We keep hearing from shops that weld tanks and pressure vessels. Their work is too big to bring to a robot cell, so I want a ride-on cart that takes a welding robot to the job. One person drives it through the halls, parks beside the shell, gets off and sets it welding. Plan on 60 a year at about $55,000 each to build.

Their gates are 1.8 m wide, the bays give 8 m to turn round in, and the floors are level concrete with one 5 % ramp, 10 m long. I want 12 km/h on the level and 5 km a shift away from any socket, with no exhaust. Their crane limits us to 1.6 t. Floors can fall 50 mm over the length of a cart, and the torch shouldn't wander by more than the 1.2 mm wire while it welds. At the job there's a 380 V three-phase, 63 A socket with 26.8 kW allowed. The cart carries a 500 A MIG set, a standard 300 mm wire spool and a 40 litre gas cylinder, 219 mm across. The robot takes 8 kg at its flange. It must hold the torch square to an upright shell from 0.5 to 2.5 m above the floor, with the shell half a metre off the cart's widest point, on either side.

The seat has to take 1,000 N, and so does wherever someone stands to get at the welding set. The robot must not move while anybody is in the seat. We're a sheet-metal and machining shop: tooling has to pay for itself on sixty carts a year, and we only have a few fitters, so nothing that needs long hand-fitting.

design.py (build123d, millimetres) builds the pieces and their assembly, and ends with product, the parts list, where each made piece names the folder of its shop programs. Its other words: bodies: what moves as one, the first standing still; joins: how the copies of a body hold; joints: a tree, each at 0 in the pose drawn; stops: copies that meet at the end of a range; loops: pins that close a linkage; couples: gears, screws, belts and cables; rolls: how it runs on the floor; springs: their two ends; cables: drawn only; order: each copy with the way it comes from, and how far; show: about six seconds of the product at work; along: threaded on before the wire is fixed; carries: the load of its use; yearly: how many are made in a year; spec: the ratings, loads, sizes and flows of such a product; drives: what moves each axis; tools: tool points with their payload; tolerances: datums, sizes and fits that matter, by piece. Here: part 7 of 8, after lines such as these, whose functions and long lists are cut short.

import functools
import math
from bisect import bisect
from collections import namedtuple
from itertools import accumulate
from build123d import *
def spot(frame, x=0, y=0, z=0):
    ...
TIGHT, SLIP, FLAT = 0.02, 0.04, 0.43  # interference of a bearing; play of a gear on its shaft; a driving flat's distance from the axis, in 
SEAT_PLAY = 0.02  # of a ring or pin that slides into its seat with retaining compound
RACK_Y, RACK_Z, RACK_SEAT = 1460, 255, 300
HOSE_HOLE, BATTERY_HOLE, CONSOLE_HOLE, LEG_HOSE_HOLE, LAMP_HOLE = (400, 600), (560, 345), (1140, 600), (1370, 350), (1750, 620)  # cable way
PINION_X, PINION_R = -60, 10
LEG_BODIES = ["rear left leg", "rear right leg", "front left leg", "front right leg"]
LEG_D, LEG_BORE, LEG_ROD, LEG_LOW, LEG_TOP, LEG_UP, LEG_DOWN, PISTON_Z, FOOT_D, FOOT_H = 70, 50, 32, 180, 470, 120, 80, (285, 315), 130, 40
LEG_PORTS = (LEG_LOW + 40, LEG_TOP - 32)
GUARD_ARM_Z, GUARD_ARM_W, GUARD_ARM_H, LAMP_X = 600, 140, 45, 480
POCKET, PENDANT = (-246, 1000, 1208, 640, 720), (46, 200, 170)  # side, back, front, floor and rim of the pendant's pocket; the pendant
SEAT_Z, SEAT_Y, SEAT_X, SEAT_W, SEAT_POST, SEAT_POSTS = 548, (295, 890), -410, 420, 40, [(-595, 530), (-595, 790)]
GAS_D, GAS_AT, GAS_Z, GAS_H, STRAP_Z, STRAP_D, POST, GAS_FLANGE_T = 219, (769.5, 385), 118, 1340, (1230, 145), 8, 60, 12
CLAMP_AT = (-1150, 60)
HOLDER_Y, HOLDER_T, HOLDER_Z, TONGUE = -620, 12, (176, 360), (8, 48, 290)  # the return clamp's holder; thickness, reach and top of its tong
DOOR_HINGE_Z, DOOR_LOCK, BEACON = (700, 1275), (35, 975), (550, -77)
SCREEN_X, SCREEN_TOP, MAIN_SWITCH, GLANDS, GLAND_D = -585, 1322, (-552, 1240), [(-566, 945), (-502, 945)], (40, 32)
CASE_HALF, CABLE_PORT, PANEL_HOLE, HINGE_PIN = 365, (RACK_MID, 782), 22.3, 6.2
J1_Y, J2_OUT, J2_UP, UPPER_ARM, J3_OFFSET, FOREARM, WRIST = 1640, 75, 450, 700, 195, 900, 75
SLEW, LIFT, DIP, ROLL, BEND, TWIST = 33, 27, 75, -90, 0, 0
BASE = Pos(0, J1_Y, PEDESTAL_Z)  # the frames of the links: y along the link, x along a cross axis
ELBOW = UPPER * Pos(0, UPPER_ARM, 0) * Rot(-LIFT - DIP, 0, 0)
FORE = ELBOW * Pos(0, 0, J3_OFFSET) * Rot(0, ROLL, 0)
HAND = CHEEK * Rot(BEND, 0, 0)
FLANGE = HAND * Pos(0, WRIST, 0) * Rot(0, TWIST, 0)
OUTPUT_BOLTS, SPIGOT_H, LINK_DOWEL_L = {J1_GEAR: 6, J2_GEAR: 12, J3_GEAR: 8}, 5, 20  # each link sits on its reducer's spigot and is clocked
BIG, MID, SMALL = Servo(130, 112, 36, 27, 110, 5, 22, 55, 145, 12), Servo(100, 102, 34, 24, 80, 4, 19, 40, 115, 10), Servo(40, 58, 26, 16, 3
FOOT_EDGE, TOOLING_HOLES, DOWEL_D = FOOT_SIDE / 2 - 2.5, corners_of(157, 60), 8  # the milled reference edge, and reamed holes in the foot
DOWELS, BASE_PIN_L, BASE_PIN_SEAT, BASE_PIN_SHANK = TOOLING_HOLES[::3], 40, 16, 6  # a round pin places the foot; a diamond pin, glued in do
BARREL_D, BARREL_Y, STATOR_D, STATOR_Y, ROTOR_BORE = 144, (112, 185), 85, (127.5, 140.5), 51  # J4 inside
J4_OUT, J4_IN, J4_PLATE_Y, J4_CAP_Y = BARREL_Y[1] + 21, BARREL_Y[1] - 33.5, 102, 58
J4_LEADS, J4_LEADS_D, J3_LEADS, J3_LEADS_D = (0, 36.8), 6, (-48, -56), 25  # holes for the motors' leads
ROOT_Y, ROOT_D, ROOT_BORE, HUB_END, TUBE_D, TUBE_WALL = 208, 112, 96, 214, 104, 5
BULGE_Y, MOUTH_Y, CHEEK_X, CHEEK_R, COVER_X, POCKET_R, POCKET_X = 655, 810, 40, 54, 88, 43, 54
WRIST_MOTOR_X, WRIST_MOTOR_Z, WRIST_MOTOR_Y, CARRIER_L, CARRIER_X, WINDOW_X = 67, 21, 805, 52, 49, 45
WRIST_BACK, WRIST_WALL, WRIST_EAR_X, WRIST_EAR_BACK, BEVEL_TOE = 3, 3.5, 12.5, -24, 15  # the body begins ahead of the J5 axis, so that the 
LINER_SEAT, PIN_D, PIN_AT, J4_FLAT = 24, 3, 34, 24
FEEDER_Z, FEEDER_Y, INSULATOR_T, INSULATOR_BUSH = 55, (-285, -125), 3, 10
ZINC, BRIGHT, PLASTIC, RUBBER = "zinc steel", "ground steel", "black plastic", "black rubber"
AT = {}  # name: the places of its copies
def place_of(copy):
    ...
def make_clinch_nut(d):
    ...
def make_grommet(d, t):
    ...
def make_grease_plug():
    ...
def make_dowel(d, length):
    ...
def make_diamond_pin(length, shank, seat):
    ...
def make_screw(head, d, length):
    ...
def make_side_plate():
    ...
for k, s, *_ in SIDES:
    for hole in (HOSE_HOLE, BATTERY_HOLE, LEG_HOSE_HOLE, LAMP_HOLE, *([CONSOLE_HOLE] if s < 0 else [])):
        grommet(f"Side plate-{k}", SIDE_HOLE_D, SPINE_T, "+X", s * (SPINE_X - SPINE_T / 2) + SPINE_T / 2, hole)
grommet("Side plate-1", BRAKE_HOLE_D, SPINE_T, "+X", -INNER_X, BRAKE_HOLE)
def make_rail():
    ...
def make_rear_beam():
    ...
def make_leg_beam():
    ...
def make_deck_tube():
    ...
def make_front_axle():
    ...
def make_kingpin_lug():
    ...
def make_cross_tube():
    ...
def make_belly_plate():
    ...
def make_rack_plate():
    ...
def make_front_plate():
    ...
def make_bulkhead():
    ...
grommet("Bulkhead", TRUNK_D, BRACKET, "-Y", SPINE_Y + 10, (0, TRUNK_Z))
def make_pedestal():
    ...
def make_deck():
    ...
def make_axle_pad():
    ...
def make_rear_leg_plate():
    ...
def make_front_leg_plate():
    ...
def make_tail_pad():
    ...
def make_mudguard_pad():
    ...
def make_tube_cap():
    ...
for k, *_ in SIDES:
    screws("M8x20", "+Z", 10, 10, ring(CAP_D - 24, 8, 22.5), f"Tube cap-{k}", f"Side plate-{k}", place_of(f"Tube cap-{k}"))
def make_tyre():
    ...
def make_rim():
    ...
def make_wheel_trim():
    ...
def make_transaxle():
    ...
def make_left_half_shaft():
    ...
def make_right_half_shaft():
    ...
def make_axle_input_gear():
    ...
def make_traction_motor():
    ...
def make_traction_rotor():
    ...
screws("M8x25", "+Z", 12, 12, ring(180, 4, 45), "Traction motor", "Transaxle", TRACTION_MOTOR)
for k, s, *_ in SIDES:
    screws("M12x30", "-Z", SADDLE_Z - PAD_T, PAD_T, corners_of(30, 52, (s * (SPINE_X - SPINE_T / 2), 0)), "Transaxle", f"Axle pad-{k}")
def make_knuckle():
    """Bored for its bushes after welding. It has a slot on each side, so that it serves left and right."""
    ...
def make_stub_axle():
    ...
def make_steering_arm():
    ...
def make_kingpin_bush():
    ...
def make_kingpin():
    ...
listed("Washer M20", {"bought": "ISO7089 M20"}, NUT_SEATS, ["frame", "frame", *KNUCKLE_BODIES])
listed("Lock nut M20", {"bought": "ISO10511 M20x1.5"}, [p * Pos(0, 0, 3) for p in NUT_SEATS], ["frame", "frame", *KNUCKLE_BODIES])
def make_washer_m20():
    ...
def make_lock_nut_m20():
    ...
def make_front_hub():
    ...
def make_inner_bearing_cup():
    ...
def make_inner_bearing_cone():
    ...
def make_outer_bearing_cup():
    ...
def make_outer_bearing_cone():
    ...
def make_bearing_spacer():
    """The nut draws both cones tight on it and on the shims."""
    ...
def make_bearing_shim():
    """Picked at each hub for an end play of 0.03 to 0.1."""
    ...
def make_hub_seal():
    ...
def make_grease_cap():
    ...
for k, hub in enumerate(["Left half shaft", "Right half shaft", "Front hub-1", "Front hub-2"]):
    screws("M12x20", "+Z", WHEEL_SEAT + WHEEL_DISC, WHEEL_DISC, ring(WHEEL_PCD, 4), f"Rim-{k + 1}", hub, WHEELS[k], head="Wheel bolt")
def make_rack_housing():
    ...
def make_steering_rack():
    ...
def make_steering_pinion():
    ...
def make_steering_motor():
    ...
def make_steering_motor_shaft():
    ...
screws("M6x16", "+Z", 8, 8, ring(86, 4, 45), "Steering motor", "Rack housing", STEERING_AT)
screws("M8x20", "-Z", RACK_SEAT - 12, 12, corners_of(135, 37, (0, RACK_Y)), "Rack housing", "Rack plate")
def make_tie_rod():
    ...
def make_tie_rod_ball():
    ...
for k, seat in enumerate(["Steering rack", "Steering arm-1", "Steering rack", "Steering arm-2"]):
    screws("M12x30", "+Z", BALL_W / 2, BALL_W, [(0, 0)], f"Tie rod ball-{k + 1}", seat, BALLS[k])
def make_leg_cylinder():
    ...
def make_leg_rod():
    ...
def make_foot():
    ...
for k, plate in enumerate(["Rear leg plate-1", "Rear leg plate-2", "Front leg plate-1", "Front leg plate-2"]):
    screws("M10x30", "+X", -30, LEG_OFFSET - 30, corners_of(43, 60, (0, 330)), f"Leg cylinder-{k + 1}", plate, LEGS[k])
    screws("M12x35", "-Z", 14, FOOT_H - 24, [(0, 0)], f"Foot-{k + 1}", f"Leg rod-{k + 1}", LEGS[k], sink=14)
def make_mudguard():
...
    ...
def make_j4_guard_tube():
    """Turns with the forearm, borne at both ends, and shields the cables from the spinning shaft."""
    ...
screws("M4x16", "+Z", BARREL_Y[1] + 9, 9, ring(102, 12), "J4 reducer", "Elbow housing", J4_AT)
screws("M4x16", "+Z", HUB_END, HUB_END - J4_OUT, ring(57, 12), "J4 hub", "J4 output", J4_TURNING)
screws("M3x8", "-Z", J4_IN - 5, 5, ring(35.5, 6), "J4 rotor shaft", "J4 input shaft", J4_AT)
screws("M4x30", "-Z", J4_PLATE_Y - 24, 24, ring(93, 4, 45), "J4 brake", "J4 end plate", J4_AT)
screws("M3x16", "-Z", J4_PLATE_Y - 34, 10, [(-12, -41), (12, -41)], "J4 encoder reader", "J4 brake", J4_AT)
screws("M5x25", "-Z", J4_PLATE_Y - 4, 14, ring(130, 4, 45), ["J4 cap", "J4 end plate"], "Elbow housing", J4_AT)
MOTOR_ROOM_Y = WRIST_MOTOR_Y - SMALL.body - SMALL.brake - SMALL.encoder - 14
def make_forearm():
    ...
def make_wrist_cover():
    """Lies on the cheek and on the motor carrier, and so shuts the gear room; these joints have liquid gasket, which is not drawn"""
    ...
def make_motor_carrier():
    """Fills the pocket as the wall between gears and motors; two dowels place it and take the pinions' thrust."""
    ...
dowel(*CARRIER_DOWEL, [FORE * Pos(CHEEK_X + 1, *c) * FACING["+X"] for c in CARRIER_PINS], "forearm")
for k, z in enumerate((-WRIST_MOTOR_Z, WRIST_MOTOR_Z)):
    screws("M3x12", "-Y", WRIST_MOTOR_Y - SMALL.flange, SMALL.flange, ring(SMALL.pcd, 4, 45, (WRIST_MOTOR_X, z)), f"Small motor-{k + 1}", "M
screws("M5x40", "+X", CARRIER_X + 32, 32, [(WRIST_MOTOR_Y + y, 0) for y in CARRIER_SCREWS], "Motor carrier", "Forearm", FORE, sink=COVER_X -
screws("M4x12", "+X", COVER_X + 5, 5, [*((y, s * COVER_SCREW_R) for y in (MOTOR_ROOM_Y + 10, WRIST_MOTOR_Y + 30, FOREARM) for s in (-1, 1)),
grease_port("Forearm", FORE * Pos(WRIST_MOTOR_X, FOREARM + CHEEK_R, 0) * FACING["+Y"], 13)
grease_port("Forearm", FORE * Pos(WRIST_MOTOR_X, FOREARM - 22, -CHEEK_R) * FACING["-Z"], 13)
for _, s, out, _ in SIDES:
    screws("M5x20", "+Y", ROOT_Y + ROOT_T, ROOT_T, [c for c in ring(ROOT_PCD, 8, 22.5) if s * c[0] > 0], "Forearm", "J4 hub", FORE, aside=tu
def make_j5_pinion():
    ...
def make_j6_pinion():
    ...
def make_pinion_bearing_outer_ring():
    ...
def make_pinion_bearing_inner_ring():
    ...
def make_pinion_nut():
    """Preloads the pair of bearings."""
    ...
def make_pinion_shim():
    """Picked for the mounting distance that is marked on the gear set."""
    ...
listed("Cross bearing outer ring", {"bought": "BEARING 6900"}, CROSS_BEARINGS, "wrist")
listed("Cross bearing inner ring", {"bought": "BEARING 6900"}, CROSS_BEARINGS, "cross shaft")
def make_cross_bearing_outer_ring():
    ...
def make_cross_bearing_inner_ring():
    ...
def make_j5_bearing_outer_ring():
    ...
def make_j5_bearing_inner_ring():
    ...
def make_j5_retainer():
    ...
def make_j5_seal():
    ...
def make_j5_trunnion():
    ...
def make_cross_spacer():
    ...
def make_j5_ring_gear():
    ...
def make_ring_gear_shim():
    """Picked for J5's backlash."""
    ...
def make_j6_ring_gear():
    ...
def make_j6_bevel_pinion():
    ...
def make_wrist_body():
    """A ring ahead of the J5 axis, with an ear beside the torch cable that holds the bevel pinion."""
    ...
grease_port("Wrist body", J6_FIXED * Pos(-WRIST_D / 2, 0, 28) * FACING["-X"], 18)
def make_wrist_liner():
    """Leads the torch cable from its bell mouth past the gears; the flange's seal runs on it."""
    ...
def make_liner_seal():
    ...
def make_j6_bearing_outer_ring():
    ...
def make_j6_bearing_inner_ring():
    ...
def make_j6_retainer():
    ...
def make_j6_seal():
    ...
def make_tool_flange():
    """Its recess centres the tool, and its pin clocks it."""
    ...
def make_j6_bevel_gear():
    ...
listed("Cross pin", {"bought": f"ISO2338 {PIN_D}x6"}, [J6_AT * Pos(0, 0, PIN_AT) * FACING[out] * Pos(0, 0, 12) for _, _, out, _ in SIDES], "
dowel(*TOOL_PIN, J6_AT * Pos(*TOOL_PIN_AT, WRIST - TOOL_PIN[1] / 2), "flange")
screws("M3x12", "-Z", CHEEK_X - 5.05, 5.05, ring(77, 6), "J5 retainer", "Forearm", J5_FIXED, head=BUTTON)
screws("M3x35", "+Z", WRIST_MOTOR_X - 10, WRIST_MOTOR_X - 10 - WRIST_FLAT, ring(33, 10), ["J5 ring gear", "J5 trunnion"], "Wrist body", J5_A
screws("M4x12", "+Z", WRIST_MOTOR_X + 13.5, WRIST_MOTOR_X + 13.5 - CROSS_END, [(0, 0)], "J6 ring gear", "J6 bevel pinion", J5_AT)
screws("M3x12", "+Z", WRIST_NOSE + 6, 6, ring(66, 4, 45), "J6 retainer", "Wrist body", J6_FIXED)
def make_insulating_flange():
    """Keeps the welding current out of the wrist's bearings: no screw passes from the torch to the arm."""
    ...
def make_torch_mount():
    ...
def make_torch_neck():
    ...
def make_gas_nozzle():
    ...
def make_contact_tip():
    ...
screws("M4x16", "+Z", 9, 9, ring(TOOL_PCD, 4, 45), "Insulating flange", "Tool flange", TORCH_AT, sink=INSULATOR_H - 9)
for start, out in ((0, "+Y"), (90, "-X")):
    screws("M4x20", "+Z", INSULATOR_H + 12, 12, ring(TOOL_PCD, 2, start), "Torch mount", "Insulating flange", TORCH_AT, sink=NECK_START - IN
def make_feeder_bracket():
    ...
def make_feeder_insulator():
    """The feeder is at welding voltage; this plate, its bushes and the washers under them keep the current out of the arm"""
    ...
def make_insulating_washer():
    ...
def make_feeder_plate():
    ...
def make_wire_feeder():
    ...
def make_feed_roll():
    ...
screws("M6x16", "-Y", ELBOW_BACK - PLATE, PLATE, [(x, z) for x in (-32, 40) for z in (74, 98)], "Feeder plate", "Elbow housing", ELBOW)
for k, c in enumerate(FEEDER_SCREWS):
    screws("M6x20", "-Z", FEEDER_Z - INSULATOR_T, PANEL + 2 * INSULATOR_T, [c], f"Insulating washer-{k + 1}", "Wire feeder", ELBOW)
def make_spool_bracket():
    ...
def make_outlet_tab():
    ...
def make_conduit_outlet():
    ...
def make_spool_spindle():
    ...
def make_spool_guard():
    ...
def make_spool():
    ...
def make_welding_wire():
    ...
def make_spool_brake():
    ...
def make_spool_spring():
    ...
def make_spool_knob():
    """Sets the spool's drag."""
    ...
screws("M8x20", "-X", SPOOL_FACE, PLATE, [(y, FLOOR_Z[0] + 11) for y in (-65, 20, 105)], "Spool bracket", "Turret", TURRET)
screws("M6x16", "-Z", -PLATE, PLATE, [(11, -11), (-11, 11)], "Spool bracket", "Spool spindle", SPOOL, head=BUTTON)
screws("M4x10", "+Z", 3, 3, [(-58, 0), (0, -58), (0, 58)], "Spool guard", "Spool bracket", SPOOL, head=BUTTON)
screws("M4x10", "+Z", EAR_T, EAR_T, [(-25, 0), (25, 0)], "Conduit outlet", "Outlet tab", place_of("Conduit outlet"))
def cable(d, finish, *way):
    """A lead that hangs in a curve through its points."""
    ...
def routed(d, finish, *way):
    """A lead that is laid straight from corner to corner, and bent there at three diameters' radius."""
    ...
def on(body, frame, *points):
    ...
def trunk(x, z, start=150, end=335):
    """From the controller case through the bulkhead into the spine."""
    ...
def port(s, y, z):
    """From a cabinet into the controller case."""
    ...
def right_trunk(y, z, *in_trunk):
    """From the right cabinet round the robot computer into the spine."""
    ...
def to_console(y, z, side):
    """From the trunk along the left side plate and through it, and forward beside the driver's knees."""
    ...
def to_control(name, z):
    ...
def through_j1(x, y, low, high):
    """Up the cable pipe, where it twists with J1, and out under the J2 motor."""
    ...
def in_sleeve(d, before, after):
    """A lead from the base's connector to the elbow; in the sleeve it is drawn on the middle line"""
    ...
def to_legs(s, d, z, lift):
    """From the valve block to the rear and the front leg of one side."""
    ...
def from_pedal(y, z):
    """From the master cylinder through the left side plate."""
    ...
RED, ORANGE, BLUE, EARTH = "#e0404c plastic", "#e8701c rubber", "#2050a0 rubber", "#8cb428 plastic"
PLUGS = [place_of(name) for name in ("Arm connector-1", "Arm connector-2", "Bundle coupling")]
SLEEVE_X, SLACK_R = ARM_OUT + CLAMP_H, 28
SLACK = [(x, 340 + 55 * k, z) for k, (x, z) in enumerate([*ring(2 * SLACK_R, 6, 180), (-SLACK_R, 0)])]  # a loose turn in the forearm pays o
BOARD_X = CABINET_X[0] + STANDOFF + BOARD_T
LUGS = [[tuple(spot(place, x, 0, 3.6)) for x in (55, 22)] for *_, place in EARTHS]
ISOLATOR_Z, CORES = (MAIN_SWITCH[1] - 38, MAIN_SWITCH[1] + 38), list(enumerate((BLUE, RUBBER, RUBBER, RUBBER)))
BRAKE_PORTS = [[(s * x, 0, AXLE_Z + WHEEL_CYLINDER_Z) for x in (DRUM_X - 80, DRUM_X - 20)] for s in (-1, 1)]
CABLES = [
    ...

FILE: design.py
    in_sleeve(16, [*on("frame", PLUGS[1], (0, 0, 0), (0, 0, -50)), *on("frame", BASE, (62, -140, 78), (108, -90, 85), (108, -16, 85)), *through_j1(4, -16, 85, 352)],
              on("elbow", ELBOW, (SLEEVE_X, -62, 134), (110, -22, 134), (61, -22, 134))),  # J4 to J6
    in_sleeve(24, [*on("frame", PLUGS[2], (0, 0, -20), (0, 0, -50)), *on("frame", BASE, (88, -104, 22)), *through_j1(9, 8.5, 22, 358)],
              on("elbow", ELBOW, (SLEEVE_X, -72, 215), (120, -165, 215), (50, -165, 215))),  # welding bundle
    cable(16, RUBBER, *on("elbow", ELBOW, (0, FEEDER_Y[1] + 40, J3_OFFSET), *((0, y, J3_OFFSET - 4) for y in (0, J4_CAP_Y, J4_OUT))), *on("forearm", FORE, (-4, HUB_END + 30, 0), *SLACK, (-8, MOUTH_Y - 40, 0)),
          *on("wrist", HAND, (0, -30, 0), (0, WRIST_BACK, 0), (0, 60, 0)), *on("flange", FLANGE, (0, 30, 0))),  # torch cable
    routed(5, RUBBER, *on("elbow", ELBOW, (18, 10, 146), (18, 20, 146)), *on("elbow", J4_AT, (0, 41.5, 42), (0, 41.5, 68), (*J4_LEADS, 90), (*J4_LEADS, STATOR_Y[0] - 5.5))),  # J4 motor
    routed(4, RUBBER, *on("elbow", ELBOW, (30, 10, 140), (30, 22, 140)), *on("elbow", J4_AT, (2.5, 46.5, 44), (2.5, 46.5, 66), (12, 46, J4_PLATE_Y - 24))),  # J4 brake
    routed(3, RUBBER, *on("elbow", ELBOW, (22, 10, 134), (22, 20, 134)), *on("elbow", J4_AT, (-2.5, 46.5, 40), (-2.5, 46.5, 69), (-42, 22, 69), (-42, -22, 69), (-18, -40, 72))),  # J4 encoder
    *(routed(7, RUBBER, *on("elbow", ELBOW, (36, y, 151), (36, y, J3_OFFSET + 8), (-s * 4, 35, J3_OFFSET + 8), (-s * 4, J4_OUT, J3_OFFSET + 8)),
             *on("forearm", FORE, (8, HUB_END + 15, s * 4), (41, 310, s * 5), (41, MOTOR_ROOM_Y, s * 5), (28, 745, s * WRIST_MOTOR_Z), (WRIST_MOTOR_X - SMALL.side / 2, 770, s * WRIST_MOTOR_Z))) for s, y in ((-1, -20), (1, -38))),  # J5 and J6
    cable(12, ORANGE, (GAS_AT[0], 225, GAS_Z + GAS_H + 10), (GAS_AT[0] - 5, 228, 1300), (720, 250, 1000), (560, 330, 760), (320, 395, 620), (215, *HOSE_HOLE), (160, *HOSE_HOLE), (80, 440, 622)),  # gas
    *(routed(10, colour, (-240, y, 352 + z), (-205, y, 352 + z), (-222, 500, 352 + z), (-222, BATTERY_HOLE[0], 352 + z), (-125, BATTERY_HOLE[0], 352 + z), (-125, 400 - z, 345), (z, 400 - z, 420), (40, 400 - z, 600), (52, 415 - z, 628))
      for colour, y, z in ((BLUE, 400, -6), (RED, 380, 6))),  # cooling water
    routed(28, RUBBER, (-560, -1350, 14), (-720, -900, 14), (-720, -520, 14), (-680, -430, 560), (GLANDS[0][0], -400, GLANDS[0][1]), (GLANDS[0][0], -100, GLANDS[0][1]),
           (MAIN_SWITCH[0], -195, 1150), (MAIN_SWITCH[0], -195, ISOLATOR_Z[0])),  # mains
    routed(16, RUBBER, (-358, -690, 392), (-440, -690, 392), (-560, -660, 8), (-900, -400, 8), (-1040, -150, 12), (CLAMP_AT[0] + 66, CLAMP_AT[1] - 84, 16)),  # welding return
    *(routed(8, colour, (MAIN_SWITCH[0], 14 * k - 216, ISOLATOR_Z[1]), (MAIN_SWITCH[0], 14 * k - 216, 1308), (-472, 14 * k - 216, 1308), (-472, 14 * k - 216, 880), (-495, 18 * k - 162, 790), (-495, 18 * k - 162, 745)) for k, colour in CORES),  # isolator to breaker
    *(routed(8, colour, (-495, 18 * k - 162, 655), (-495, 18 * k - 162, 595 + 10 * k), (-495, 77 - 18 * k, 595 + 10 * k), (-495, 77 - 18 * k, 650)) for k, colour in CORES),  # breaker to contactor
    routed(6, RUBBER, (-513, -106, 665), (-572, -106, 665), (-572, 4, 665), (-550, 4, 665)),  # the charger's live core, through the break relay and back
    routed(8, EARTH, (-531, -168, ISOLATOR_Z[0]), (-531, -168, 1150), (-531, -71, 1050), (-531, -71, 850), (-465, -71, 850)),  # trailing lead to the earth bar
    routed(8, EARTH, (-465, -53, 850), (-520, -53, 850), *port(-1, 0, 20), (-332, 0, 700), (-250, -20, 573.6), *LUGS[0]),  # to the frame
    routed(6, EARTH, (-465, -26, 850), (-560, -26, 850), (-560, -40, 785), *LUGS[2]),  # to the left panel
    routed(6, EARTH, *LUGS[0][::-1], (-85, 30, 590), (-20, 150, 600), (-20, 194.4, 620), *LUGS[1]),  # to the controller hood
    routed(18, RUBBER, (GLANDS[1][0], 55, 760), (GLANDS[1][0], 55, GLANDS[1][1]), (GLANDS[1][0], -390, GLANDS[1][1]), (-300, -520, 890), (0, -620, 880), (345, -600, 885), (345, -555, 770), (253, -555, 770)),  # to the welding source
    routed(12, RUBBER, (-540, 20, 760), (-540, 20, 815), (-545, -60, 800), *port(-1, -14, 10), (-315, CABLE_PORT[0] - 14, CABLE_PORT[1] + 10)),  # to the transformer
    routed(12, RUBBER, (-120, -120, 820), (-120, -120, 925), (90, -72, 925), (90, -72, 882)),  # transformer to amplifier
    routed(8, RUBBER, (200, -72, 882), (200, -72, 915), (200, 88, 915), (200, 88, 822)),  # amplifier to computer
    routed(6, RUBBER, (-250, 107, 667), (-250, 107, 720), (-324, 10, 772), *port(-1, 16, -10)[::-1], (-520, 0, 790), (-520, 90, 800), (-520, 90, 760)),  # safety unit to contactor
    routed(6, RUBBER, (-170, 33, 667), (-170, 33, 870), (130, 88, 870), (130, 88, 822)),  # safety unit to computer
    routed(8, RUBBER, (70, 30, 780), (20, 30, 740), (15, -150, 645), (15, -330, 645), (150, -380, 760), (285, -420, 800), (285, -500, 800), (253, -500, 800)),  # welder bus
    routed(8, RUBBER, (SCREEN_X, -57, 1200), (-535, -57, 1200), (-545, -20, 900), *port(-1, 14, 10), (-325, -20, 905), (325, -20, 905), *port(1, 14, 14)[::-1], (520, -30, 900), (530, -20, 1120), (530, -20, 1205)),  # screen
    *(routed(14, RUBBER, battery_post(k, 1), (*battery_post(k, 1)[:2], 475), (*battery_post(k + 1, -1)[:2], 475), battery_post(k + 1, -1)) for k in range(3)),  # battery links
    *(routed(14, colour, post, (*post[:2], high), *by, (211, BATTERY_HOLE[0] + y, high), (211, BATTERY_HOLE[0] + y, BATTERY_HOLE[1]), (85 - y, BATTERY_HOLE[0] + y, BATTERY_HOLE[1]), (70 - y, 455, 360), (40 - 2 * y, 455, 560), (40 - 2 * y, 595, 570))
      for colour, post, high, by, y in ((RUBBER, battery_post(0, -1), 478, [], -9), (RED, tuple(spot(place_of("Terminal fuse"), -37, 0, 30)), 505, [(211, 900, 505)], 9))),  # battery to switch
    cable(10, RUBBER, (360, 748, 600), (320, 712, 590), (300, 700, 545), (290, 680, 490), battery_post(0, -1)),  # charger
    cable(4, RUBBER, (505, 635, 580), (400, 660, 590), (310, 692, 575), (306, 696, 530), (275, 660, 470), battery_post(0, -1)),  # battery monitor
    routed(10, RUBBER, (-522, -135, 722), (-560, -135, 750), (-560, -80, 768), *port(-1, -2, -14), (-331, 150, 768), *trunk(-33, -4), (-30, 375, 625), (100, 385, 612), (130, 412, 612), (230, 412, 612), (290, 800, 620), (345, 800, 620)),  # 230 V to the charger
    routed(8, RUBBER, (-160, -80, 800), (-160, -20, 800), *trunk(-30, -17, 110), (-75, 445, 560), (-75, 445, 380), (-125, 500, 330), (-125, BATTERY_HOLE[0], 330), (-238, BATTERY_HOLE[0], 330), (-240, 476, 330)),  # 230 V to the cooler
    *(routed(14, colour, (x, 735, 660), (x, 907, 660), (x, 907, 595)) for colour, x in ((RED, -50), (RUBBER, -20))),  # switch to traction controller
    routed(8, RUBBER, (30, 735, 690), (30, 1043, 640), (30, 1043, 570)),  # switch to steering driver
    cable(12, RUBBER, (55, 735, 690), (60, 900, 680), (40, 1090, 600), (20, 1120, 510), (10, 1115, 420), (0, 1070, 340)),  # switch to power pack
    routed(22, RUBBER, (-90, 860, 550), (-158, 860, 550), (-150, 470, 540), (-60, 350, 530), (20, 320, 340), (130, 243, 280), (230, 243, 280)),  # traction motor, sensor and brake
    routed(9, RUBBER, (-30, 1043, 570), (-30, 1043, 610), (-55, 1230, 555), (PINION_X, 1400, 490), (PINION_X, RACK_Y - 11, 470)),  # steering motor
    routed(9, RUBBER, (525, -60, 718), (545, -60, 760), *right_trunk(-12, -12, 33, 12), (20, 450, 700), (20, 595, 700)),  # 48 V to the converter
    routed(6, RUBBER, (525, -100, 718), (550, -100, 760), (510, -165, 900), (505, -140, 1016), (BOARD_X, -140, 1016)),  # 24 V to the board
    routed(6, RUBBER, (525, -80, 718), (560, -80, 760), (560, -77, 802), *port(1, 0, 20), (332, 60, 860), (270, 88, 860), (270, 88, 822)),  # 24 V to the robot computer
    routed(5, RUBBER, (250, 88, 822), (250, 88, 850), (230, 130, 885), (-152, 107, 885), (-152, 107, 667)),  # and on to the safety unit
    routed(5, RUBBER, (-170, 107, 667), (-170, 107, 700), *trunk(10, 2, 140), (-15, 450, 680), (-20, 595, 680)),  # safety unit to the main contactor
    routed(6, RUBBER, (525, -120, 718), (560, -180, 760), (540, -175, 1100), (500, -150, 1140), (500, -150, 1180)),  # 24 V to the logic controller
    *(routed(6, RUBBER, (500, y, 1180), (500, y, 1038), (BOARD_X, y, 1038)) for y in (-100, -44)),  # logic controller to board
    routed(8, RUBBER, (BOARD_X, -44, 963), (515, -44, 963), *right_trunk(0, 4, 34, -4), (20, 350, 560), (10, 435, 480), (10, 620, 400), (10, 728, 390)),  # lamps and pump contactor
    routed(12, RUBBER, (BOARD_X, -100, 963), (505, -100, 963), *right_trunk(-14, 12, 24, -22), (-15, 360, 590), (-20, 440, 500), (-20, 440, 410), (25, 560, 410), (35, 728, 385)),  # valve coils and leg switches
    routed(10, RUBBER, (500, -60, 1180), (500, -60, 1120), (550, -40, 1000), (550, -62, 800), *right_trunk(15, -8, 23, 27), (-20, 400, 655), *to_console(8, 10, -125), *to_control("Joystick", 625)),  # joystick and drivers
    *(routed(6, RUBBER, (x, 107, 667), (x, 107, 720), *trunk(*way, 135), *to_console(y, z, side), *to_control(name, 620 + 2 * z))
      for name, x, way, y, z, side in (("Stop button", -224, (-6, 2), 10, -8, -135), ("Key switch", -206, (2, -4), -2, -14, -145))),  # stop button and key selector
    routed(8, RUBBER, (-188, 107, 667), (-188, 107, 735), *trunk(-18, -2, 125), *to_console(-10, 2, -150), (-222, 1232, 610), (-216, 1232, 770), (-216, POCKET[2] - 4, 770)),  # pendant
    routed(4, RUBBER, (-250, 500, SEAT_Z + 40), (-250, *HOSE_HOLE), (-140, *HOSE_HOLE), *trunk(-20, -12, 120)[::-1], (-242, 120, 710), (-242, 107, 667)),  # seat switch
    routed(4, RUBBER, (-428, HOLDER_Y, 353), (-428, HOLDER_Y, 390), (-428, -400, 660), (0, -350, 660), (0, -180, 660), (-60, -10, 690), (-154, 33, 715), (-154, 33, 667)),  # clamp sensor
    routed(5, RUBBER, (BOARD_X + 9, -30, 963), (560, -30, 963), (565, -65, 1280), (*BEACON, 1351)),  # beacon
    routed(5, RUBBER, (500, 0, 1180), (500, 0, 1120), (535, 110, 1080)),  # fan
    routed(8, RUBBER, (500, -125, 1180), (500, -125, 1130), (564, -200, 1060), (564, -305, 1060), (564, -305, 1102)),  # radio receiver
    routed(5, RUBBER, (577, -305, 1102), (577, -305, 1060), (577, -200, 1060), (575, -77, 762), *port(1, 0, -20), (332, -20, 762), (-200, 0, 840), (-200, 33, 720), (-200, 33, 667)),  # radio stop to the safety unit
    *(routed(5, RUBBER, (s * 20, 860, 403), (s * 20, 860, 440), (s * 70, 1200, 470), (s * 100, 1400, 560), (s * 120, *LAMP_HOLE), (s * 220, *LAMP_HOLE), (s * 330, 1700, 622), (s * (LAMP_X - 70), 1640, 640)) for s in (-1, 1)),  # lamps
    routed(6, RUBBER, (0, 860, 403), (0, 860, 450), (60, 1200, 480), (90, 1400, 570), (115, 1754, 630), (220, 1754, 630), (300, 1755, 740), (370, 1700, 830), (405, 1660, 830)),  # torch cleaner
    *(hose for s in (-1, 1) for z, lift in zip(LEG_PORTS, (0, 12)) for hose in to_legs(s, 10, z, lift)),  # hydraulic hoses
    *(lead for s in (-1, 1) for lead in to_legs(s, 4, LEG_PORTS[1] + 8, 21)),  # end switches
    routed(5, ZINC, *from_pedal(-3, -2), (-146, 110, 248), (BRAKE_PORTS[0][0][0], 110, 327), *BRAKE_PORTS[0]),  # brake pipes
    routed(5, ZINC, *from_pedal(3, -2), (-100, 400, 250), (-100, 250, 327), (-100, -160, 327), (BRAKE_PORTS[1][0][0], -160, 327), *BRAKE_PORTS[1]),
    routed(4, RUBBER, *from_pedal(0, 4), (-100, 1120, 330), (-45, 1120, 430), (-45, 1120, 640), (-70, 907, 640), (-70, 907, 595)),  # pedal switch
]

LEGS_AT = lambda mm: dict.fromkeys(LEG_BODIES, mm)
SHOW = [
    {"move": {**LEGS_AT(LEG_UP), "J1": -SLEW, "J2": 45, "J3": -15}, "seconds": 1.2},
    {"move": {"roll": 500, "steering": 40}, "seconds": 1.2},
    {"move": {**LEGS_AT(0), "steering": 0}, "seconds": 0.8},
    {"move": {"J1": 10, "J2": 5, "J3": 15, "J4": 90, "J5": 40, "J6": 90}, "seconds": 1.2},
    {"light": True, "move": {"J1": -55, "J2": 0, "J3": 25, "J4": 120, "J5": 50, "J6": -90, "wire feed": 1440, "spool": 210}, "seconds": 2.4, "steady": True},
    {"move": dict.fromkeys(("J1", "J2", "J3", "J4", "J5", "J6"), 0), "seconds": 1.2},
]

if __name__ == "__main__":
    assembly = Compound(children=[
        *[at * make_side_plate() for at in AT["Side plate"]],  # Side plate
        *[at * make_rail() for at in AT["Rail"]],  # Rail
        AT["Rear beam"][0] * make_rear_beam(),  # Rear beam-1
        AT["Leg beam"][0] * make_leg_beam(),  # Leg beam-1
        *[at * make_deck_tube() for at in AT["Deck tube"]],  # Deck tube
        AT["Front axle"][0] * make_front_axle(),  # Front axle-1
        *[at * make_kingpin_lug() for at in AT["Kingpin lug"]],  # Kingpin lug
        AT["Cross tube"][0] * make_cross_tube(),  # Cross tube-1
        AT["Belly plate"][0] * make_belly_plate(),  # Belly plate-1
        AT["Rack plate"][0] * make_rack_plate(),  # Rack plate-1
        AT["Front plate"][0] * make_front_plate(),  # Front plate-1
        AT["Bulkhead"][0] * make_bulkhead(),  # Bulkhead-1
        AT["Pedestal"][0] * make_pedestal(),  # Pedestal-1
        AT["Deck"][0] * make_deck(),  # Deck-1
        *[at * make_axle_pad() for at in AT["Axle pad"]],  # Axle pad
        *[at * make_rear_leg_plate() for at in AT["Rear leg plate"]],  # Rear leg plate
        *[at * make_front_leg_plate() for at in AT["Front leg plate"]],  # Front leg plate
        *[at * make_tail_pad() for at in AT["Tail pad"]],  # Tail pad
        *[at * make_mudguard_pad() for at in AT["Mudguard pad"]],  # Mudguard pad
        *[at * make_tube_cap() for at in AT["Tube cap"]],  # Tube cap
        *[at * make_tyre() for at in AT["Tyre"]],  # Tyre
        *[at * make_rim() for at in AT["Rim"]],  # Rim
        *[at * make_wheel_trim() for at in AT["Wheel trim"]],  # Wheel trim
        AT["Transaxle"][0] * make_transaxle(),  # Transaxle-1
        AT["Left half shaft"][0] * make_left_half_shaft(),  # Left half shaft-1
        AT["Right half shaft"][0] * make_right_half_shaft(),  # Right half shaft-1
        AT["Axle input gear"][0] * make_axle_input_gear(),  # Axle input gear-1
        AT["Traction motor"][0] * make_traction_motor(),  # Traction motor-1
        AT["Traction rotor"][0] * make_traction_rotor(),  # Traction rotor-1
        *[at * make_knuckle() for at in AT["Knuckle"]],  # Knuckle
        *[at * make_stub_axle() for at in AT["Stub axle"]],  # Stub axle
        *[at * make_steering_arm() for at in AT["Steering arm"]],  # Steering arm
        *[at * make_kingpin_bush() for at in AT["Kingpin bush"]],  # Kingpin bush
        *[at * make_kingpin() for at in AT["Kingpin"]],  # Kingpin
        *[at * make_washer_m20() for at in AT["Washer M20"]],  # Washer M20
        *[at * make_lock_nut_m20() for at in AT["Lock nut M20"]],  # Lock nut M20
        *[at * make_front_hub() for at in AT["Front hub"]],  # Front hub
        *[at * make_inner_bearing_cup() for at in AT["Inner bearing cup"]],  # Inner bearing cup
        *[at * make_inner_bearing_cone() for at in AT["Inner bearing cone"]],  # Inner bearing cone
        *[at * make_outer_bearing_cup() for at in AT["Outer bearing cup"]],  # Outer bearing cup
        *[at * make_outer_bearing_cone() for at in AT["Outer bearing cone"]],  # Outer bearing cone
        *[at * make_bearing_spacer() for at in AT["Bearing spacer"]],  # Bearing spacer
        *[at * make_bearing_shim() for at in AT["Bearing shim"]],  # Bearing shim
        *[at * make_hub_seal() for at in AT["Hub seal"]],  # Hub seal
        *[at * make_grease_cap() for at in AT["Grease cap"]],  # Grease cap
        AT["Rack housing"][0] * make_rack_housing(),  # Rack housing-1
        AT["Steering rack"][0] * make_steering_rack(),  # Steering rack-1
        AT["Steering pinion"][0] * make_steering_pinion(),  # Steering pinion-1
        AT["Steering motor"][0] * make_steering_motor(),  # Steering motor-1
        AT["Steering motor shaft"][0] * make_steering_motor_shaft(),  # Steering motor shaft-1
        *[at * make_tie_rod() for at in AT["Tie rod"]],  # Tie rod
        *[at * make_tie_rod_ball() for at in AT["Tie rod ball"]],  # Tie rod ball
        *[at * make_leg_cylinder() for at in AT["Leg cylinder"]],  # Leg cylinder
        *[at * make_leg_rod() for at in AT["Leg rod"]],  # Leg rod
        *[at * make_foot() for at in AT["Foot"]],  # Foot
        *[at * make_mudguard() for at in AT["Mudguard"]],  # Mudguard
        *[at * make_mudguard_lip() for at in AT["Mudguard lip"]],  # Mudguard lip
        *[at * make_front_mudguard() for at in AT["Front mudguard"]],  # Front mudguard
        *[at * make_front_mudguard_lip() for at in AT["Front mudguard lip"]],  # Front mudguard lip
        *[at * make_mudguard_cheek() for at in AT["Mudguard cheek"]],  # Mudguard cheek
        *[at * make_mudguard_arm() for at in AT["Mudguard arm"]],  # Mudguard arm
        *[at * make_mudguard_flange() for at in AT["Mudguard flange"]],  # Mudguard flange
        *[at * make_work_lamp() for at in AT["Work lamp"]],  # Work lamp
        AT["Spine cover"][0] * make_spine_cover(),  # Spine cover-1
        *[at * make_pedestal_skirt() for at in AT["Pedestal skirt"]],  # Pedestal skirt
        AT["Nose face"][0] * make_nose_face(),  # Nose face-1
        *[at * make_nose_cheek() for at in AT["Nose cheek"]],  # Nose cheek
        *[at * make_nose_facet() for at in AT["Nose facet"]],  # Nose facet
        *[at * make_nose_corner() for at in AT["Nose corner"]],  # Nose corner
        *[at * make_nose_wing() for at in AT["Nose wing"]],  # Nose wing
        AT["Cleaner shelf"][0] * make_cleaner_shelf(),  # Cleaner shelf-1
        AT["Torch cleaner"][0] * make_torch_cleaner(),  # Torch cleaner-1
        AT["Console hood"][0] * make_console_hood(),  # Console hood-1
        AT["Console side"][0] * make_console_side(),  # Console side-1
        AT["Console wall"][0] * make_console_wall(),  # Console wall-1
        AT["Pendant pocket"][0] * make_pendant_pocket(),  # Pendant pocket-1
        AT["Teach pendant"][0] * make_teach_pendant(),  # Teach pendant-1
        AT["Footwell wall"][0] * make_footwell_wall(),  # Footwell wall-1
        AT["Footwell floor"][0] * make_footwell_floor(),  # Footwell floor-1
        AT["Master cylinder"][0] * make_master_cylinder(),  # Master cylinder-1
        AT["Brake pedal"][0] * make_brake_pedal(),  # Brake pedal-1
        *[at * make_seat_post() for at in AT["Seat post"]],  # Seat post
        AT["Seat plate"][0] * make_seat_plate(),  # Seat plate-1
        AT["Cooler shelf"][0] * make_cooler_shelf(),  # Cooler shelf-1
        AT["Cooler panel"][0] * make_cooler_panel(),  # Cooler panel-1
        AT["Torch cooler"][0] * make_torch_cooler(),  # Torch cooler-1
        AT["Side flap"][0] * make_side_flap(),  # Side flap-1
        AT["Seat"][0] * make_seat(),  # Seat-1
        AT["Battery box"][0] * make_battery_box(),  # Battery box-1
        AT["Battery floor"][0] * make_battery_floor(),  # Battery floor-1
        AT["Battery tray"][0] * make_battery_tray(),  # Battery tray-1
        AT["Battery panel"][0] * make_battery_panel(),  # Battery panel-1
        AT["Battery lid"][0] * make_battery_lid(),  # Battery lid-1
        *[at * make_battery() for at in AT["Battery"]],  # Battery
        AT["Terminal fuse"][0] * make_terminal_fuse(),  # Terminal fuse-1
        AT["Battery strap"][0] * make_battery_strap(),  # Battery strap-1
        *[at * make_strap_end() for at in AT["Strap end"]],  # Strap end
        AT["Battery pad"][0] * make_battery_pad(),  # Battery pad-1
        AT["Charger"][0] * make_charger(),  # Charger-1
        AT["Charger red button"][0] * make_charger_red_button(),  # Charger red button-1
        AT["Charger green button"][0] * make_charger_green_button(),  # Charger green button-1
        AT["Battery monitor"][0] * make_battery_monitor(),  # Battery monitor-1
        AT["Gas flange"][0] * make_gas_flange(),  # Gas flange-1
        AT["Gas arm"][0] * make_gas_arm(),  # Gas arm-1
        AT["Gas post"][0] * make_gas_post(),  # Gas post-1
        AT["Gas foot"][0] * make_gas_foot(),  # Gas foot-1
        *[at * make_gas_yoke() for at in AT["Gas yoke"]],  # Gas yoke
        AT["Gas strap"][0] * make_gas_strap(),  # Gas strap-1
        AT["Lower gas strap"][0] * make_gas_strap(),  # Lower gas strap-1
        *[at * make_nut_m8() for at in AT["Nut M8"]],  # Nut M8
        AT["Gas cylinder"][0] * make_gas_cylinder(),  # Gas cylinder-1
        AT["Gas regulator"][0] * make_gas_regulator(),  # Gas regulator-1
        AT["Tail platform"][0] * make_tail_platform(),  # Tail platform-1
        *[at * make_tail_bearer() for at in AT["Tail bearer"]],  # Tail bearer
        *[at * make_tail_post() for at in AT["Tail post"]],  # Tail post
        AT["Guard rail"][0] * make_guard_rail(),  # Guard rail-1
        AT["Welder plinth"][0] * make_welder_plinth(),  # Welder plinth-1
        AT["Welding source"][0] * make_welding_source(),  # Welding source-1
        AT["Welder front"][0] * make_welder_front(),  # Welder front-1
        AT["Welder grille"][0] * make_welder_grille(),  # Welder grille-1
        AT["Welder back"][0] * make_welder_back(),  # Welder back-1
        AT["Return clamp"][0] * make_return_clamp(),  # Return clamp-1
        AT["Clamp holder"][0] * make_clamp_holder(),  # Clamp holder-1
        AT["Clamp sensor"][0] * make_clamp_sensor(),  # Clamp sensor-1
        AT["Right floor"][0] * make_right_floor(),  # Right floor-1
        AT["Right inner wall"][0] * make_right_inner_wall(),  # Right inner wall-1
        AT["Right outer wall"][0] * make_right_outer_wall(),  # Right outer wall-1
        AT["Right back"][0] * make_right_back(),  # Right back-1
        AT["Right front"][0] * make_right_front(),  # Right front-1
        *[at * make_door_stop() for at in AT["Door stop"]],  # Door stop
        AT["Cabinet door"][0] * make_cabinet_door(),  # Cabinet door-1
        AT["Left floor"][0] * make_left_floor(),  # Left floor-1
        AT["Left inner wall"][0] * make_left_inner_wall(),  # Left inner wall-1
        AT["Left outer wall"][0] * make_left_outer_wall(),  # Left outer wall-1
        AT["Left back"][0] * make_left_back(),  # Left back-1
        AT["Left front"][0] * make_left_front(),  # Left front-1
        AT["Screen panel"][0] * make_screen_panel(),  # Screen panel-1
        AT["Vent baffle"][0] * make_vent_baffle(),  # Vent baffle-1
        AT["Left panel"][0] * make_left_panel(),  # Left panel-1
        AT["Screen lid"][0] * make_screen_lid(),  # Screen lid-1
        AT["Cable cleat"][0] * make_cable_cleat(),  # Cable cleat-1
        *[at * make_rack_foot() for at in AT["Rack foot"]],  # Rack foot
        *[at * make_rack_side() for at in AT["Rack side"]],  # Rack side
        *[at * make_rack_pad() for at in AT["Rack pad"]],  # Rack pad
        *[at * make_rack_shelf() for at in AT["Rack shelf"]],  # Rack shelf
        AT["Controller hood"][0] * make_controller_hood(),  # Controller hood-1
        *[at * make_controller_hatch() for at in AT["Controller hatch"]],  # Controller hatch
        *[at * make_controller_end() for at in AT["Controller end"]],  # Controller end
        *[at * make_hinge_fixed_leaf() for at in AT["Hinge fixed leaf"]],  # Hinge fixed leaf
        *[at * make_hinge_moving_leaf() for at in AT["Hinge moving leaf"]],  # Hinge moving leaf
        AT["Joystick"][0] * make_joystick(),  # Joystick-1
        AT["Stop button"][0] * make_stop_button(),  # Stop button-1
        AT["Key switch"][0] * make_key_switch(),  # Key switch-1
        AT["Main switch"][0] * make_main_switch(),  # Main switch-1
        AT["Isolator"][0] * make_isolator(),  # Isolator-1
        AT["Beacon"][0] * make_beacon(),  # Beacon-1
        *[at * make_contact_block() for at in AT["Contact block"]],  # Contact block
        AT["Lock housing"][0] * make_lock_housing(),  # Lock housing-1
        AT["Door handle"][0] * make_door_handle(),  # Door handle-1
        *[at * make_fixing_ring() for at in AT["Fixing ring"]],  # Fixing ring
        AT["Lock tongue"][0] * make_lock_tongue(),  # Lock tongue-1
        AT["Mains gland"][0] * make_mains_gland(),  # Mains gland-1
        AT["Mains gland nut"][0] * make_mains_gland_nut(),  # Mains gland nut-1
        AT["Cable gland"][0] * make_cable_gland(),  # Cable gland-1
        AT["Gland nut"][0] * make_gland_nut(),  # Gland nut-1
        AT["Drive shelf"][0] * make_drive_shelf(),  # Drive shelf-1
        AT["Power pack"][0] * make_power_pack(),  # Power pack-1
        AT["Traction controller"][0] * make_traction_controller(),  # Traction controller-1
        AT["Steering driver"][0] * make_steering_driver(),  # Steering driver-1
        AT["Battery switch"][0] * make_battery_switch(),  # Battery switch-1
        AT["Battery switch knob"][0] * make_battery_switch_knob(),  # Battery switch knob-1
        AT["Transformer"][0] * make_transformer(),  # Transformer-1
        AT["Servo amplifier"][0] * make_servo_amplifier(),  # Servo amplifier-1
        AT["Robot computer"][0] * make_robot_computer(),  # Robot computer-1
        AT["Safety unit"][0] * make_safety_unit(),  # Safety unit-1
        AT["Logic controller"][0] * make_logic_controller(),  # Logic controller-1
        AT["Converter"][0] * make_converter(),  # Converter-1
        AT["Output board"][0] * make_output_board(),  # Output board-1
        *[at * make_standoff() for at in AT["Standoff"]],  # Standoff
        AT["Breaker"][0] * make_breaker(),  # Breaker-1
        AT["Contactor"][0] * make_contactor(),  # Contactor-1
        AT["Earth bar"][0] * make_earth_bar(),  # Earth bar-1
        *[at * make_earth_stud() for at in AT["Earth stud"]],  # Earth stud
        *[at * make_lock_nut_m6() for at in AT["Lock nut M6"]],  # Lock nut M6
        *[at * make_earth_lug() for at in AT["Earth lug"]],  # Earth lug
        AT["Touch screen"][0] * make_touch_screen(),  # Touch screen-1
        AT["Radio receiver"][0] * make_radio_receiver(),  # Radio receiver-1
        AT["Cabinet fan"][0] * make_cabinet_fan(),  # Cabinet fan-1
        AT["Extinguisher"][0] * make_extinguisher(),  # Extinguisher-1
        AT["Extinguisher strap"][0] * make_extinguisher_strap(),  # Extinguisher strap-1
        AT["Large motor"][0] * make_large_motor(),  # Large motor-1
        AT["Large brake"][0] * make_large_brake(),  # Large brake-1
        AT["Large encoder"][0] * make_large_encoder(),  # Large encoder-1
        AT["Large rotor"][0] * make_large_rotor(),  # Large rotor-1
        *[at * make_medium_motor() for at in AT["Medium motor"]],  # Medium motor
        *[at * make_medium_brake() for at in AT["Medium brake"]],  # Medium brake
        *[at * make_medium_encoder() for at in AT["Medium encoder"]],  # Medium encoder
        *[at * make_medium_rotor() for at in AT["Medium rotor"]],  # Medium rotor
        *[at * make_small_motor() for at in AT["Small motor"]],  # Small motor
        *[at * make_small_brake() for at in AT["Small brake"]],  # Small brake
        *[at * make_small_encoder() for at in AT["Small encoder"]],  # Small encoder
        *[at * make_small_rotor() for at in AT["Small rotor"]],  # Small rotor
        AT["J1 reducer"][0] * make_j1_reducer(),  # J1 reducer-1
        *[at * make_j1_main_bearing() for at in AT["J1 main bearing"]],  # J1 main bearing
        AT["J1 seal"][0] * make_j1_seal(),  # J1 seal-1
        AT["J1 output"][0] * make_j1_output(),  # J1 output-1
        AT["J1 centre gear"][0] * make_j1_centre_gear(),  # J1 centre gear-1
        *[at * make_centre_bearing_outer_ring() for at in AT["Centre bearing outer ring"]],  # Centre bearing outer ring
        *[at * make_centre_bearing_inner_ring() for at in AT["Centre bearing inner ring"]],  # Centre bearing inner ring
        AT["Pipe seal"][0] * make_pipe_seal(),  # Pipe seal-1
        AT["J2 reducer"][0] * make_j2_reducer(),  # J2 reducer-1
        *[at * make_j2_main_bearing() for at in AT["J2 main bearing"]],  # J2 main bearing
        AT["J2 seal"][0] * make_j2_seal(),  # J2 seal-1
        AT["J2 output"][0] * make_j2_output(),  # J2 output-1
        AT["J3 reducer"][0] * make_j3_reducer(),  # J3 reducer-1
        *[at * make_j3_main_bearing() for at in AT["J3 main bearing"]],  # J3 main bearing
        AT["J3 seal"][0] * make_j3_seal(),  # J3 seal-1
        AT["J3 output"][0] * make_j3_output(),  # J3 output-1
        AT["J1 input gear"][0] * make_j1_input_gear(),  # J1 input gear-1
        AT["J2 input gear"][0] * make_j2_input_gear(),  # J2 input gear-1
        AT["J3 input gear"][0] * make_j3_input_gear(),  # J3 input gear-1
        AT["Arm base"][0] * make_arm_base(),  # Arm base-1
        AT["Cable pipe"][0] * make_cable_pipe(),  # Cable pipe-1
        AT["Stop block"][0] * make_stop_block(),  # Stop block-1
        AT["Connector plate"][0] * make_connector_plate(),  # Connector plate-1
        *[at * make_arm_connector() for at in AT["Arm connector"]],  # Arm connector
        AT["Bundle coupling"][0] * make_bundle_coupling(),  # Bundle coupling-1
        AT["Turret"][0] * make_turret(),  # Turret-1
        AT["Exit liner"][0] * make_exit_liner(),  # Exit liner-1
        AT["Upper arm"][0] * make_upper_arm(),  # Upper arm-1
        AT["Shoulder cover"][0] * make_shoulder_cover(),  # Shoulder cover-1
        AT["Elbow hub cover"][0] * make_elbow_hub_cover(),  # Elbow hub cover-1
        *[at * make_sleeve_clamp() for at in AT["Sleeve clamp"]],  # Sleeve clamp
        AT["Elbow housing"][0] * make_elbow_housing(),  # Elbow housing-1
        AT["Elbow cover"][0] * make_elbow_cover(),  # Elbow cover-1
        AT["Junction box"][0] * make_junction_box(),  # Junction box-1
        AT["J4 reducer"][0] * make_j4_reducer(),  # J4 reducer-1
        AT["J4 output"][0] * make_j4_output(),  # J4 output-1
        AT["J4 input shaft"][0] * make_j4_input_shaft(),  # J4 input shaft-1
        AT["J4 stator"][0] * make_j4_stator(),  # J4 stator-1
        AT["J4 magnet rotor"][0] * make_j4_magnet_rotor(),  # J4 magnet rotor-1
        AT["J4 rotor shaft"][0] * make_j4_rotor_shaft(),  # J4 rotor shaft-1
        AT["J4 end plate"][0] * make_j4_end_plate(),  # J4 end plate-1
        AT["J4 bearing outer ring"][0] * make_j4_bearing_outer_ring(),  # J4 bearing outer ring-1
        AT["J4 bearing inner ring"][0] * make_j4_bearing_inner_ring(),  # J4 bearing inner ring-1
        AT["J4 brake"][0] * make_j4_brake(),  # J4 brake-1
        AT["J4 brake disc"][0] * make_j4_brake_disc(),  # J4 brake disc-1
        AT["J4 encoder ring"][0] * make_j4_encoder_ring(),  # J4 encoder ring-1
        AT["J4 encoder reader"][0] * make_j4_encoder_reader(),  # J4 encoder reader-1
        AT["J4 cap"][0] * make_j4_cap(),  # J4 cap-1
        AT["J4 hub"][0] * make_j4_hub(),  # J4 hub-1
        AT["J4 guard tube"][0] * make_j4_guard_tube(),  # J4 guard tube-1
        AT["Forearm"][0] * make_forearm(),  # Forearm-1
        AT["Wrist cover"][0] * make_wrist_cover(),  # Wrist cover-1
        AT["Motor carrier"][0] * make_motor_carrier(),  # Motor carrier-1
        AT["J5 pinion"][0] * make_j5_pinion(),  # J5 pinion-1
        AT["J6 pinion"][0] * make_j6_pinion(),  # J6 pinion-1
        *[at * make_pinion_bearing_outer_ring() for at in AT["Pinion bearing outer ring"]],  # Pinion bearing outer ring
        *[at * make_pinion_bearing_inner_ring() for at in AT["Pinion bearing inner ring"]],  # Pinion bearing inner ring
        *[at * make_pinion_nut() for at in AT["Pinion nut"]],  # Pinion nut
        *[at * make_pinion_shim() for at in AT["Pinion shim"]],  # Pinion shim
        *[at * make_cross_bearing_outer_ring() for at in AT["Cross bearing outer ring"]],  # Cross bearing outer ring
        *[at * make_cross_bearing_inner_ring() for at in AT["Cross bearing inner ring"]],  # Cross bearing inner ring
        AT["J5 bearing outer ring"][0] * make_j5_bearing_outer_ring(),  # J5 bearing outer ring-1
        AT["J5 bearing inner ring"][0] * make_j5_bearing_inner_ring(),  # J5 bearing inner ring-1
        AT["J5 retainer"][0] * make_j5_retainer(),  # J5 retainer-1
        AT["J5 seal"][0] * make_j5_seal(),  # J5 seal-1
        AT["J5 trunnion"][0] * make_j5_trunnion(),  # J5 trunnion-1
        AT["Cross spacer"][0] * make_cross_spacer(),  # Cross spacer-1
        AT["J5 ring gear"][0] * make_j5_ring_gear(),  # J5 ring gear-1
        AT["Ring gear shim"][0] * make_ring_gear_shim(),  # Ring gear shim-1
        AT["J6 ring gear"][0] * make_j6_ring_gear(),  # J6 ring gear-1
        AT["J6 bevel pinion"][0] * make_j6_bevel_pinion(),  # J6 bevel pinion-1
        AT["Wrist body"][0] * make_wrist_body(),  # Wrist body-1
        AT["Wrist liner"][0] * make_wrist_liner(),  # Wrist liner-1
        AT["Liner seal"][0] * make_liner_seal(),  # Liner seal-1
        AT["J6 bearing outer ring"][0] * make_j6_bearing_outer_ring(),  # J6 bearing outer ring-1
        AT["J6 bearing inner ring"][0] * make_j6_bearing_inner_ring(),  # J6 bearing inner ring-1
        AT["J6 retainer"][0] * make_j6_retainer(),  # J6 retainer-1
        AT["J6 seal"][0] * make_j6_seal(),  # J6 seal-1
        AT["Tool flange"][0] * make_tool_flange(),  # Tool flange-1
        AT["J6 bevel gear"][0] * make_j6_bevel_gear(),  # J6 bevel gear-1
        *[at * make_dowel(PIN_D, 6) for at in AT["Cross pin"]],  # Cross pin
        AT["Insulating flange"][0] * make_insulating_flange(),  # Insulating flange-1
        AT["Torch mount"][0] * make_torch_mount(),  # Torch mount-1
        AT["Torch neck"][0] * make_torch_neck(),  # Torch neck-1
        AT["Gas nozzle"][0] * make_gas_nozzle(),  # Gas nozzle-1
        AT["Contact tip"][0] * make_contact_tip(),  # Contact tip-1
        AT["Feeder bracket"][0] * make_feeder_bracket(),  # Feeder bracket-1
        AT["Feeder insulator"][0] * make_feeder_insulator(),  # Feeder insulator-1
        *[at * make_insulating_washer() for at in AT["Insulating washer"]],  # Insulating washer
        AT["Feeder plate"][0] * make_feeder_plate(),  # Feeder plate-1
        AT["Wire feeder"][0] * make_wire_feeder(),  # Wire feeder-1
        AT["Feed roll"][0] * make_feed_roll(),  # Feed roll-1
        AT["Spool bracket"][0] * make_spool_bracket(),  # Spool bracket-1
        AT["Outlet tab"][0] * make_outlet_tab(),  # Outlet tab-1
        AT["Conduit outlet"][0] * make_conduit_outlet(),  # Conduit outlet-1
        AT["Spool spindle"][0] * make_spool_spindle(),  # Spool spindle-1
        AT["Spool guard"][0] * make_spool_guard(),  # Spool guard-1
        AT["Spool"][0] * make_spool(),  # Spool-1
        AT["Welding wire"][0] * make_welding_wire(),  # Welding wire-1
        AT["Spool brake"][0] * make_spool_brake(),  # Spool brake-1
        AT["Spool spring"][0] * make_spool_spring(),  # Spool spring-1
        AT["Spool knob"][0] * make_spool_knob(),  # Spool knob-1
        *[at * make_screw("Button screw", 3, 12) for at in AT["Button screw M3x12"]],  # Button screw M3x12
        *[at * make_screw("Button screw", 4, 10) for at in AT["Button screw M4x10"]],  # Button screw M4x10
        *[at * make_screw("Button screw", 4, 12) for at in AT["Button screw M4x12"]],  # Button screw M4x12
        *[at * make_screw("Button screw", 4, 8) for at in AT["Button screw M4x8"]],  # Button screw M4x8
        *[at * make_screw("Button screw", 5, 10) for at in AT["Button screw M5x10"]],  # Button screw M5x10
        *[at * make_screw("Button screw", 5, 8) for at in AT["Button screw M5x8"]],  # Button screw M5x8
        *[at * make_screw("Button screw", 6, 10) for at in AT["Button screw M6x10"]],  # Button screw M6x10
        *[at * make_screw("Button screw", 6, 12) for at in AT["Button screw M6x12"]],  # Button screw M6x12
        *[at * make_screw("Button screw", 6, 16) for at in AT["Button screw M6x16"]],  # Button screw M6x16
        *[at * make_screw("Button screw", 8, 12) for at in AT["Button screw M8x12"]],  # Button screw M8x12
        *[at * make_screw("Cap screw", 10, 30) for at in AT["Cap screw M10x30"]],  # Cap screw M10x30
        *[at * make_screw("Cap screw", 10, 40) for at in AT["Cap screw M10x40"]],  # Cap screw M10x40
        *[at * make_screw("Cap screw", 10, 65) for at in AT["Cap screw M10x65"]],  # Cap screw M10x65
        *[at * make_screw("Cap screw", 12, 30) for at in AT["Cap screw M12x30"]],  # Cap screw M12x30
        *[at * make_screw("Cap screw", 12, 35) for at in AT["Cap screw M12x35"]],  # Cap screw M12x35
        *[at * make_screw("Cap screw", 12, 80) for at in AT["Cap screw M12x80"]],  # Cap screw M12x80
        *[at * make_screw("Cap screw", 16, 45) for at in AT["Cap screw M16x45"]],  # Cap screw M16x45
        *[at * make_screw("Cap screw", 3, 12) for at in AT["Cap screw M3x12"]],  # Cap screw M3x12
        *[at * make_screw("Cap screw", 3, 16) for at in AT["Cap screw M3x16"]],  # Cap screw M3x16
        *[at * make_screw("Cap screw", 3, 35) for at in AT["Cap screw M3x35"]],  # Cap screw M3x35
        *[at * make_screw("Cap screw", 3, 8) for at in AT["Cap screw M3x8"]],  # Cap screw M3x8
        *[at * make_screw("Cap screw", 4, 10) for at in AT["Cap screw M4x10"]],  # Cap screw M4x10
        *[at * make_screw("Cap screw", 4, 12) for at in AT["Cap screw M4x12"]],  # Cap screw M4x12
        *[at * make_screw("Cap screw", 4, 16) for at in AT["Cap screw M4x16"]],  # Cap screw M4x16
        *[at * make_screw("Cap screw", 4, 20) for at in AT["Cap screw M4x20"]],  # Cap screw M4x20
        *[at * make_screw("Cap screw", 4, 30) for at in AT["Cap screw M4x30"]],  # Cap screw M4x30
        *[at * make_screw("Cap screw", 4, 8) for at in AT["Cap screw M4x8"]],  # Cap screw M4x8
        AT["Cap screw M5x10"][0] * make_screw("Cap screw", 5, 10),  # Cap screw M5x10-1
        *[at * make_screw("Cap screw", 5, 12) for at in AT["Cap screw M5x12"]],  # Cap screw M5x12
        *[at * make_screw("Cap screw", 5, 20) for at in AT["Cap screw M5x20"]],  # Cap screw M5x20
        *[at * make_screw("Cap screw", 5, 25) for at in AT["Cap screw M5x25"]],  # Cap screw M5x25
        *[at * make_screw("Cap screw", 5, 40) for at in AT["Cap screw M5x40"]],  # Cap screw M5x40
        *[at * make_screw("Cap screw", 5, 8) for at in AT["Cap screw M5x8"]],  # Cap screw M5x8
        *[at * make_screw("Cap screw", 6, 10) for at in AT["Cap screw M6x10"]],  # Cap screw M6x10
        *[at * make_screw("Cap screw", 6, 12) for at in AT["Cap screw M6x12"]],  # Cap screw M6x12
        *[at * make_screw("Cap screw", 6, 16) for at in AT["Cap screw M6x16"]],  # Cap screw M6x16
        *[at * make_screw("Cap screw", 6, 20) for at in AT["Cap screw M6x20"]],  # Cap screw M6x20
        *[at * make_screw("Cap screw", 6, 30) for at in AT["Cap screw M6x30"]],  # Cap screw M6x30
        *[at * make_screw("Cap screw", 8, 12) for at in AT["Cap screw M8x12"]],  # Cap screw M8x12
        *[at * make_screw("Cap screw", 8, 16) for at in AT["Cap screw M8x16"]],  # Cap screw M8x16
        *[at * make_screw("Cap screw", 8, 20) for at in AT["Cap screw M8x20"]],  # Cap screw M8x20
        *[at * make_screw("Cap screw", 8, 25) for at in AT["Cap screw M8x25"]],  # Cap screw M8x25
        *[at * make_screw("Cap screw", 8, 70) for at in AT["Cap screw M8x70"]],  # Cap screw M8x70
        *[at * make_clinch_nut(5) for at in AT["Clinch nut M5"]],  # Clinch nut M5
        *[at * make_clinch_nut(6) for at in AT["Clinch nut M6"]],  # Clinch nut M6
        *[at * make_diamond_pin(LINK_DOWEL_L, DOWEL_D + TIGHT, LINK_DOWEL_L // 2) for at in AT["Diamond pin 8x20"]],  # Diamond pin 8x20
        AT["Diamond pin 8x40"][0] * make_diamond_pin(BASE_PIN_L, BASE_PIN_SHANK - SEAT_PLAY, BASE_PIN_SEAT),  # Diamond pin 8x40-1
        AT["Dowel"][0] * make_dowel(DOWEL_D, BASE_PIN_L),  # Dowel-1
        AT["Dowel 4x10"][0] * make_dowel(4, 10),  # Dowel 4x10-1
        *[at * make_dowel(6, 14) for at in AT["Dowel 6x14"]],  # Dowel 6x14
        *[at * make_grease_plug() for at in AT["Grease plug"]],  # Grease plug
        AT["Grommet 20x8"][0] * make_grommet(20, 8),  # Grommet 20x8-1
        AT["Grommet 35x2"][0] * make_grommet(35, 2),  # Grommet 35x2-1
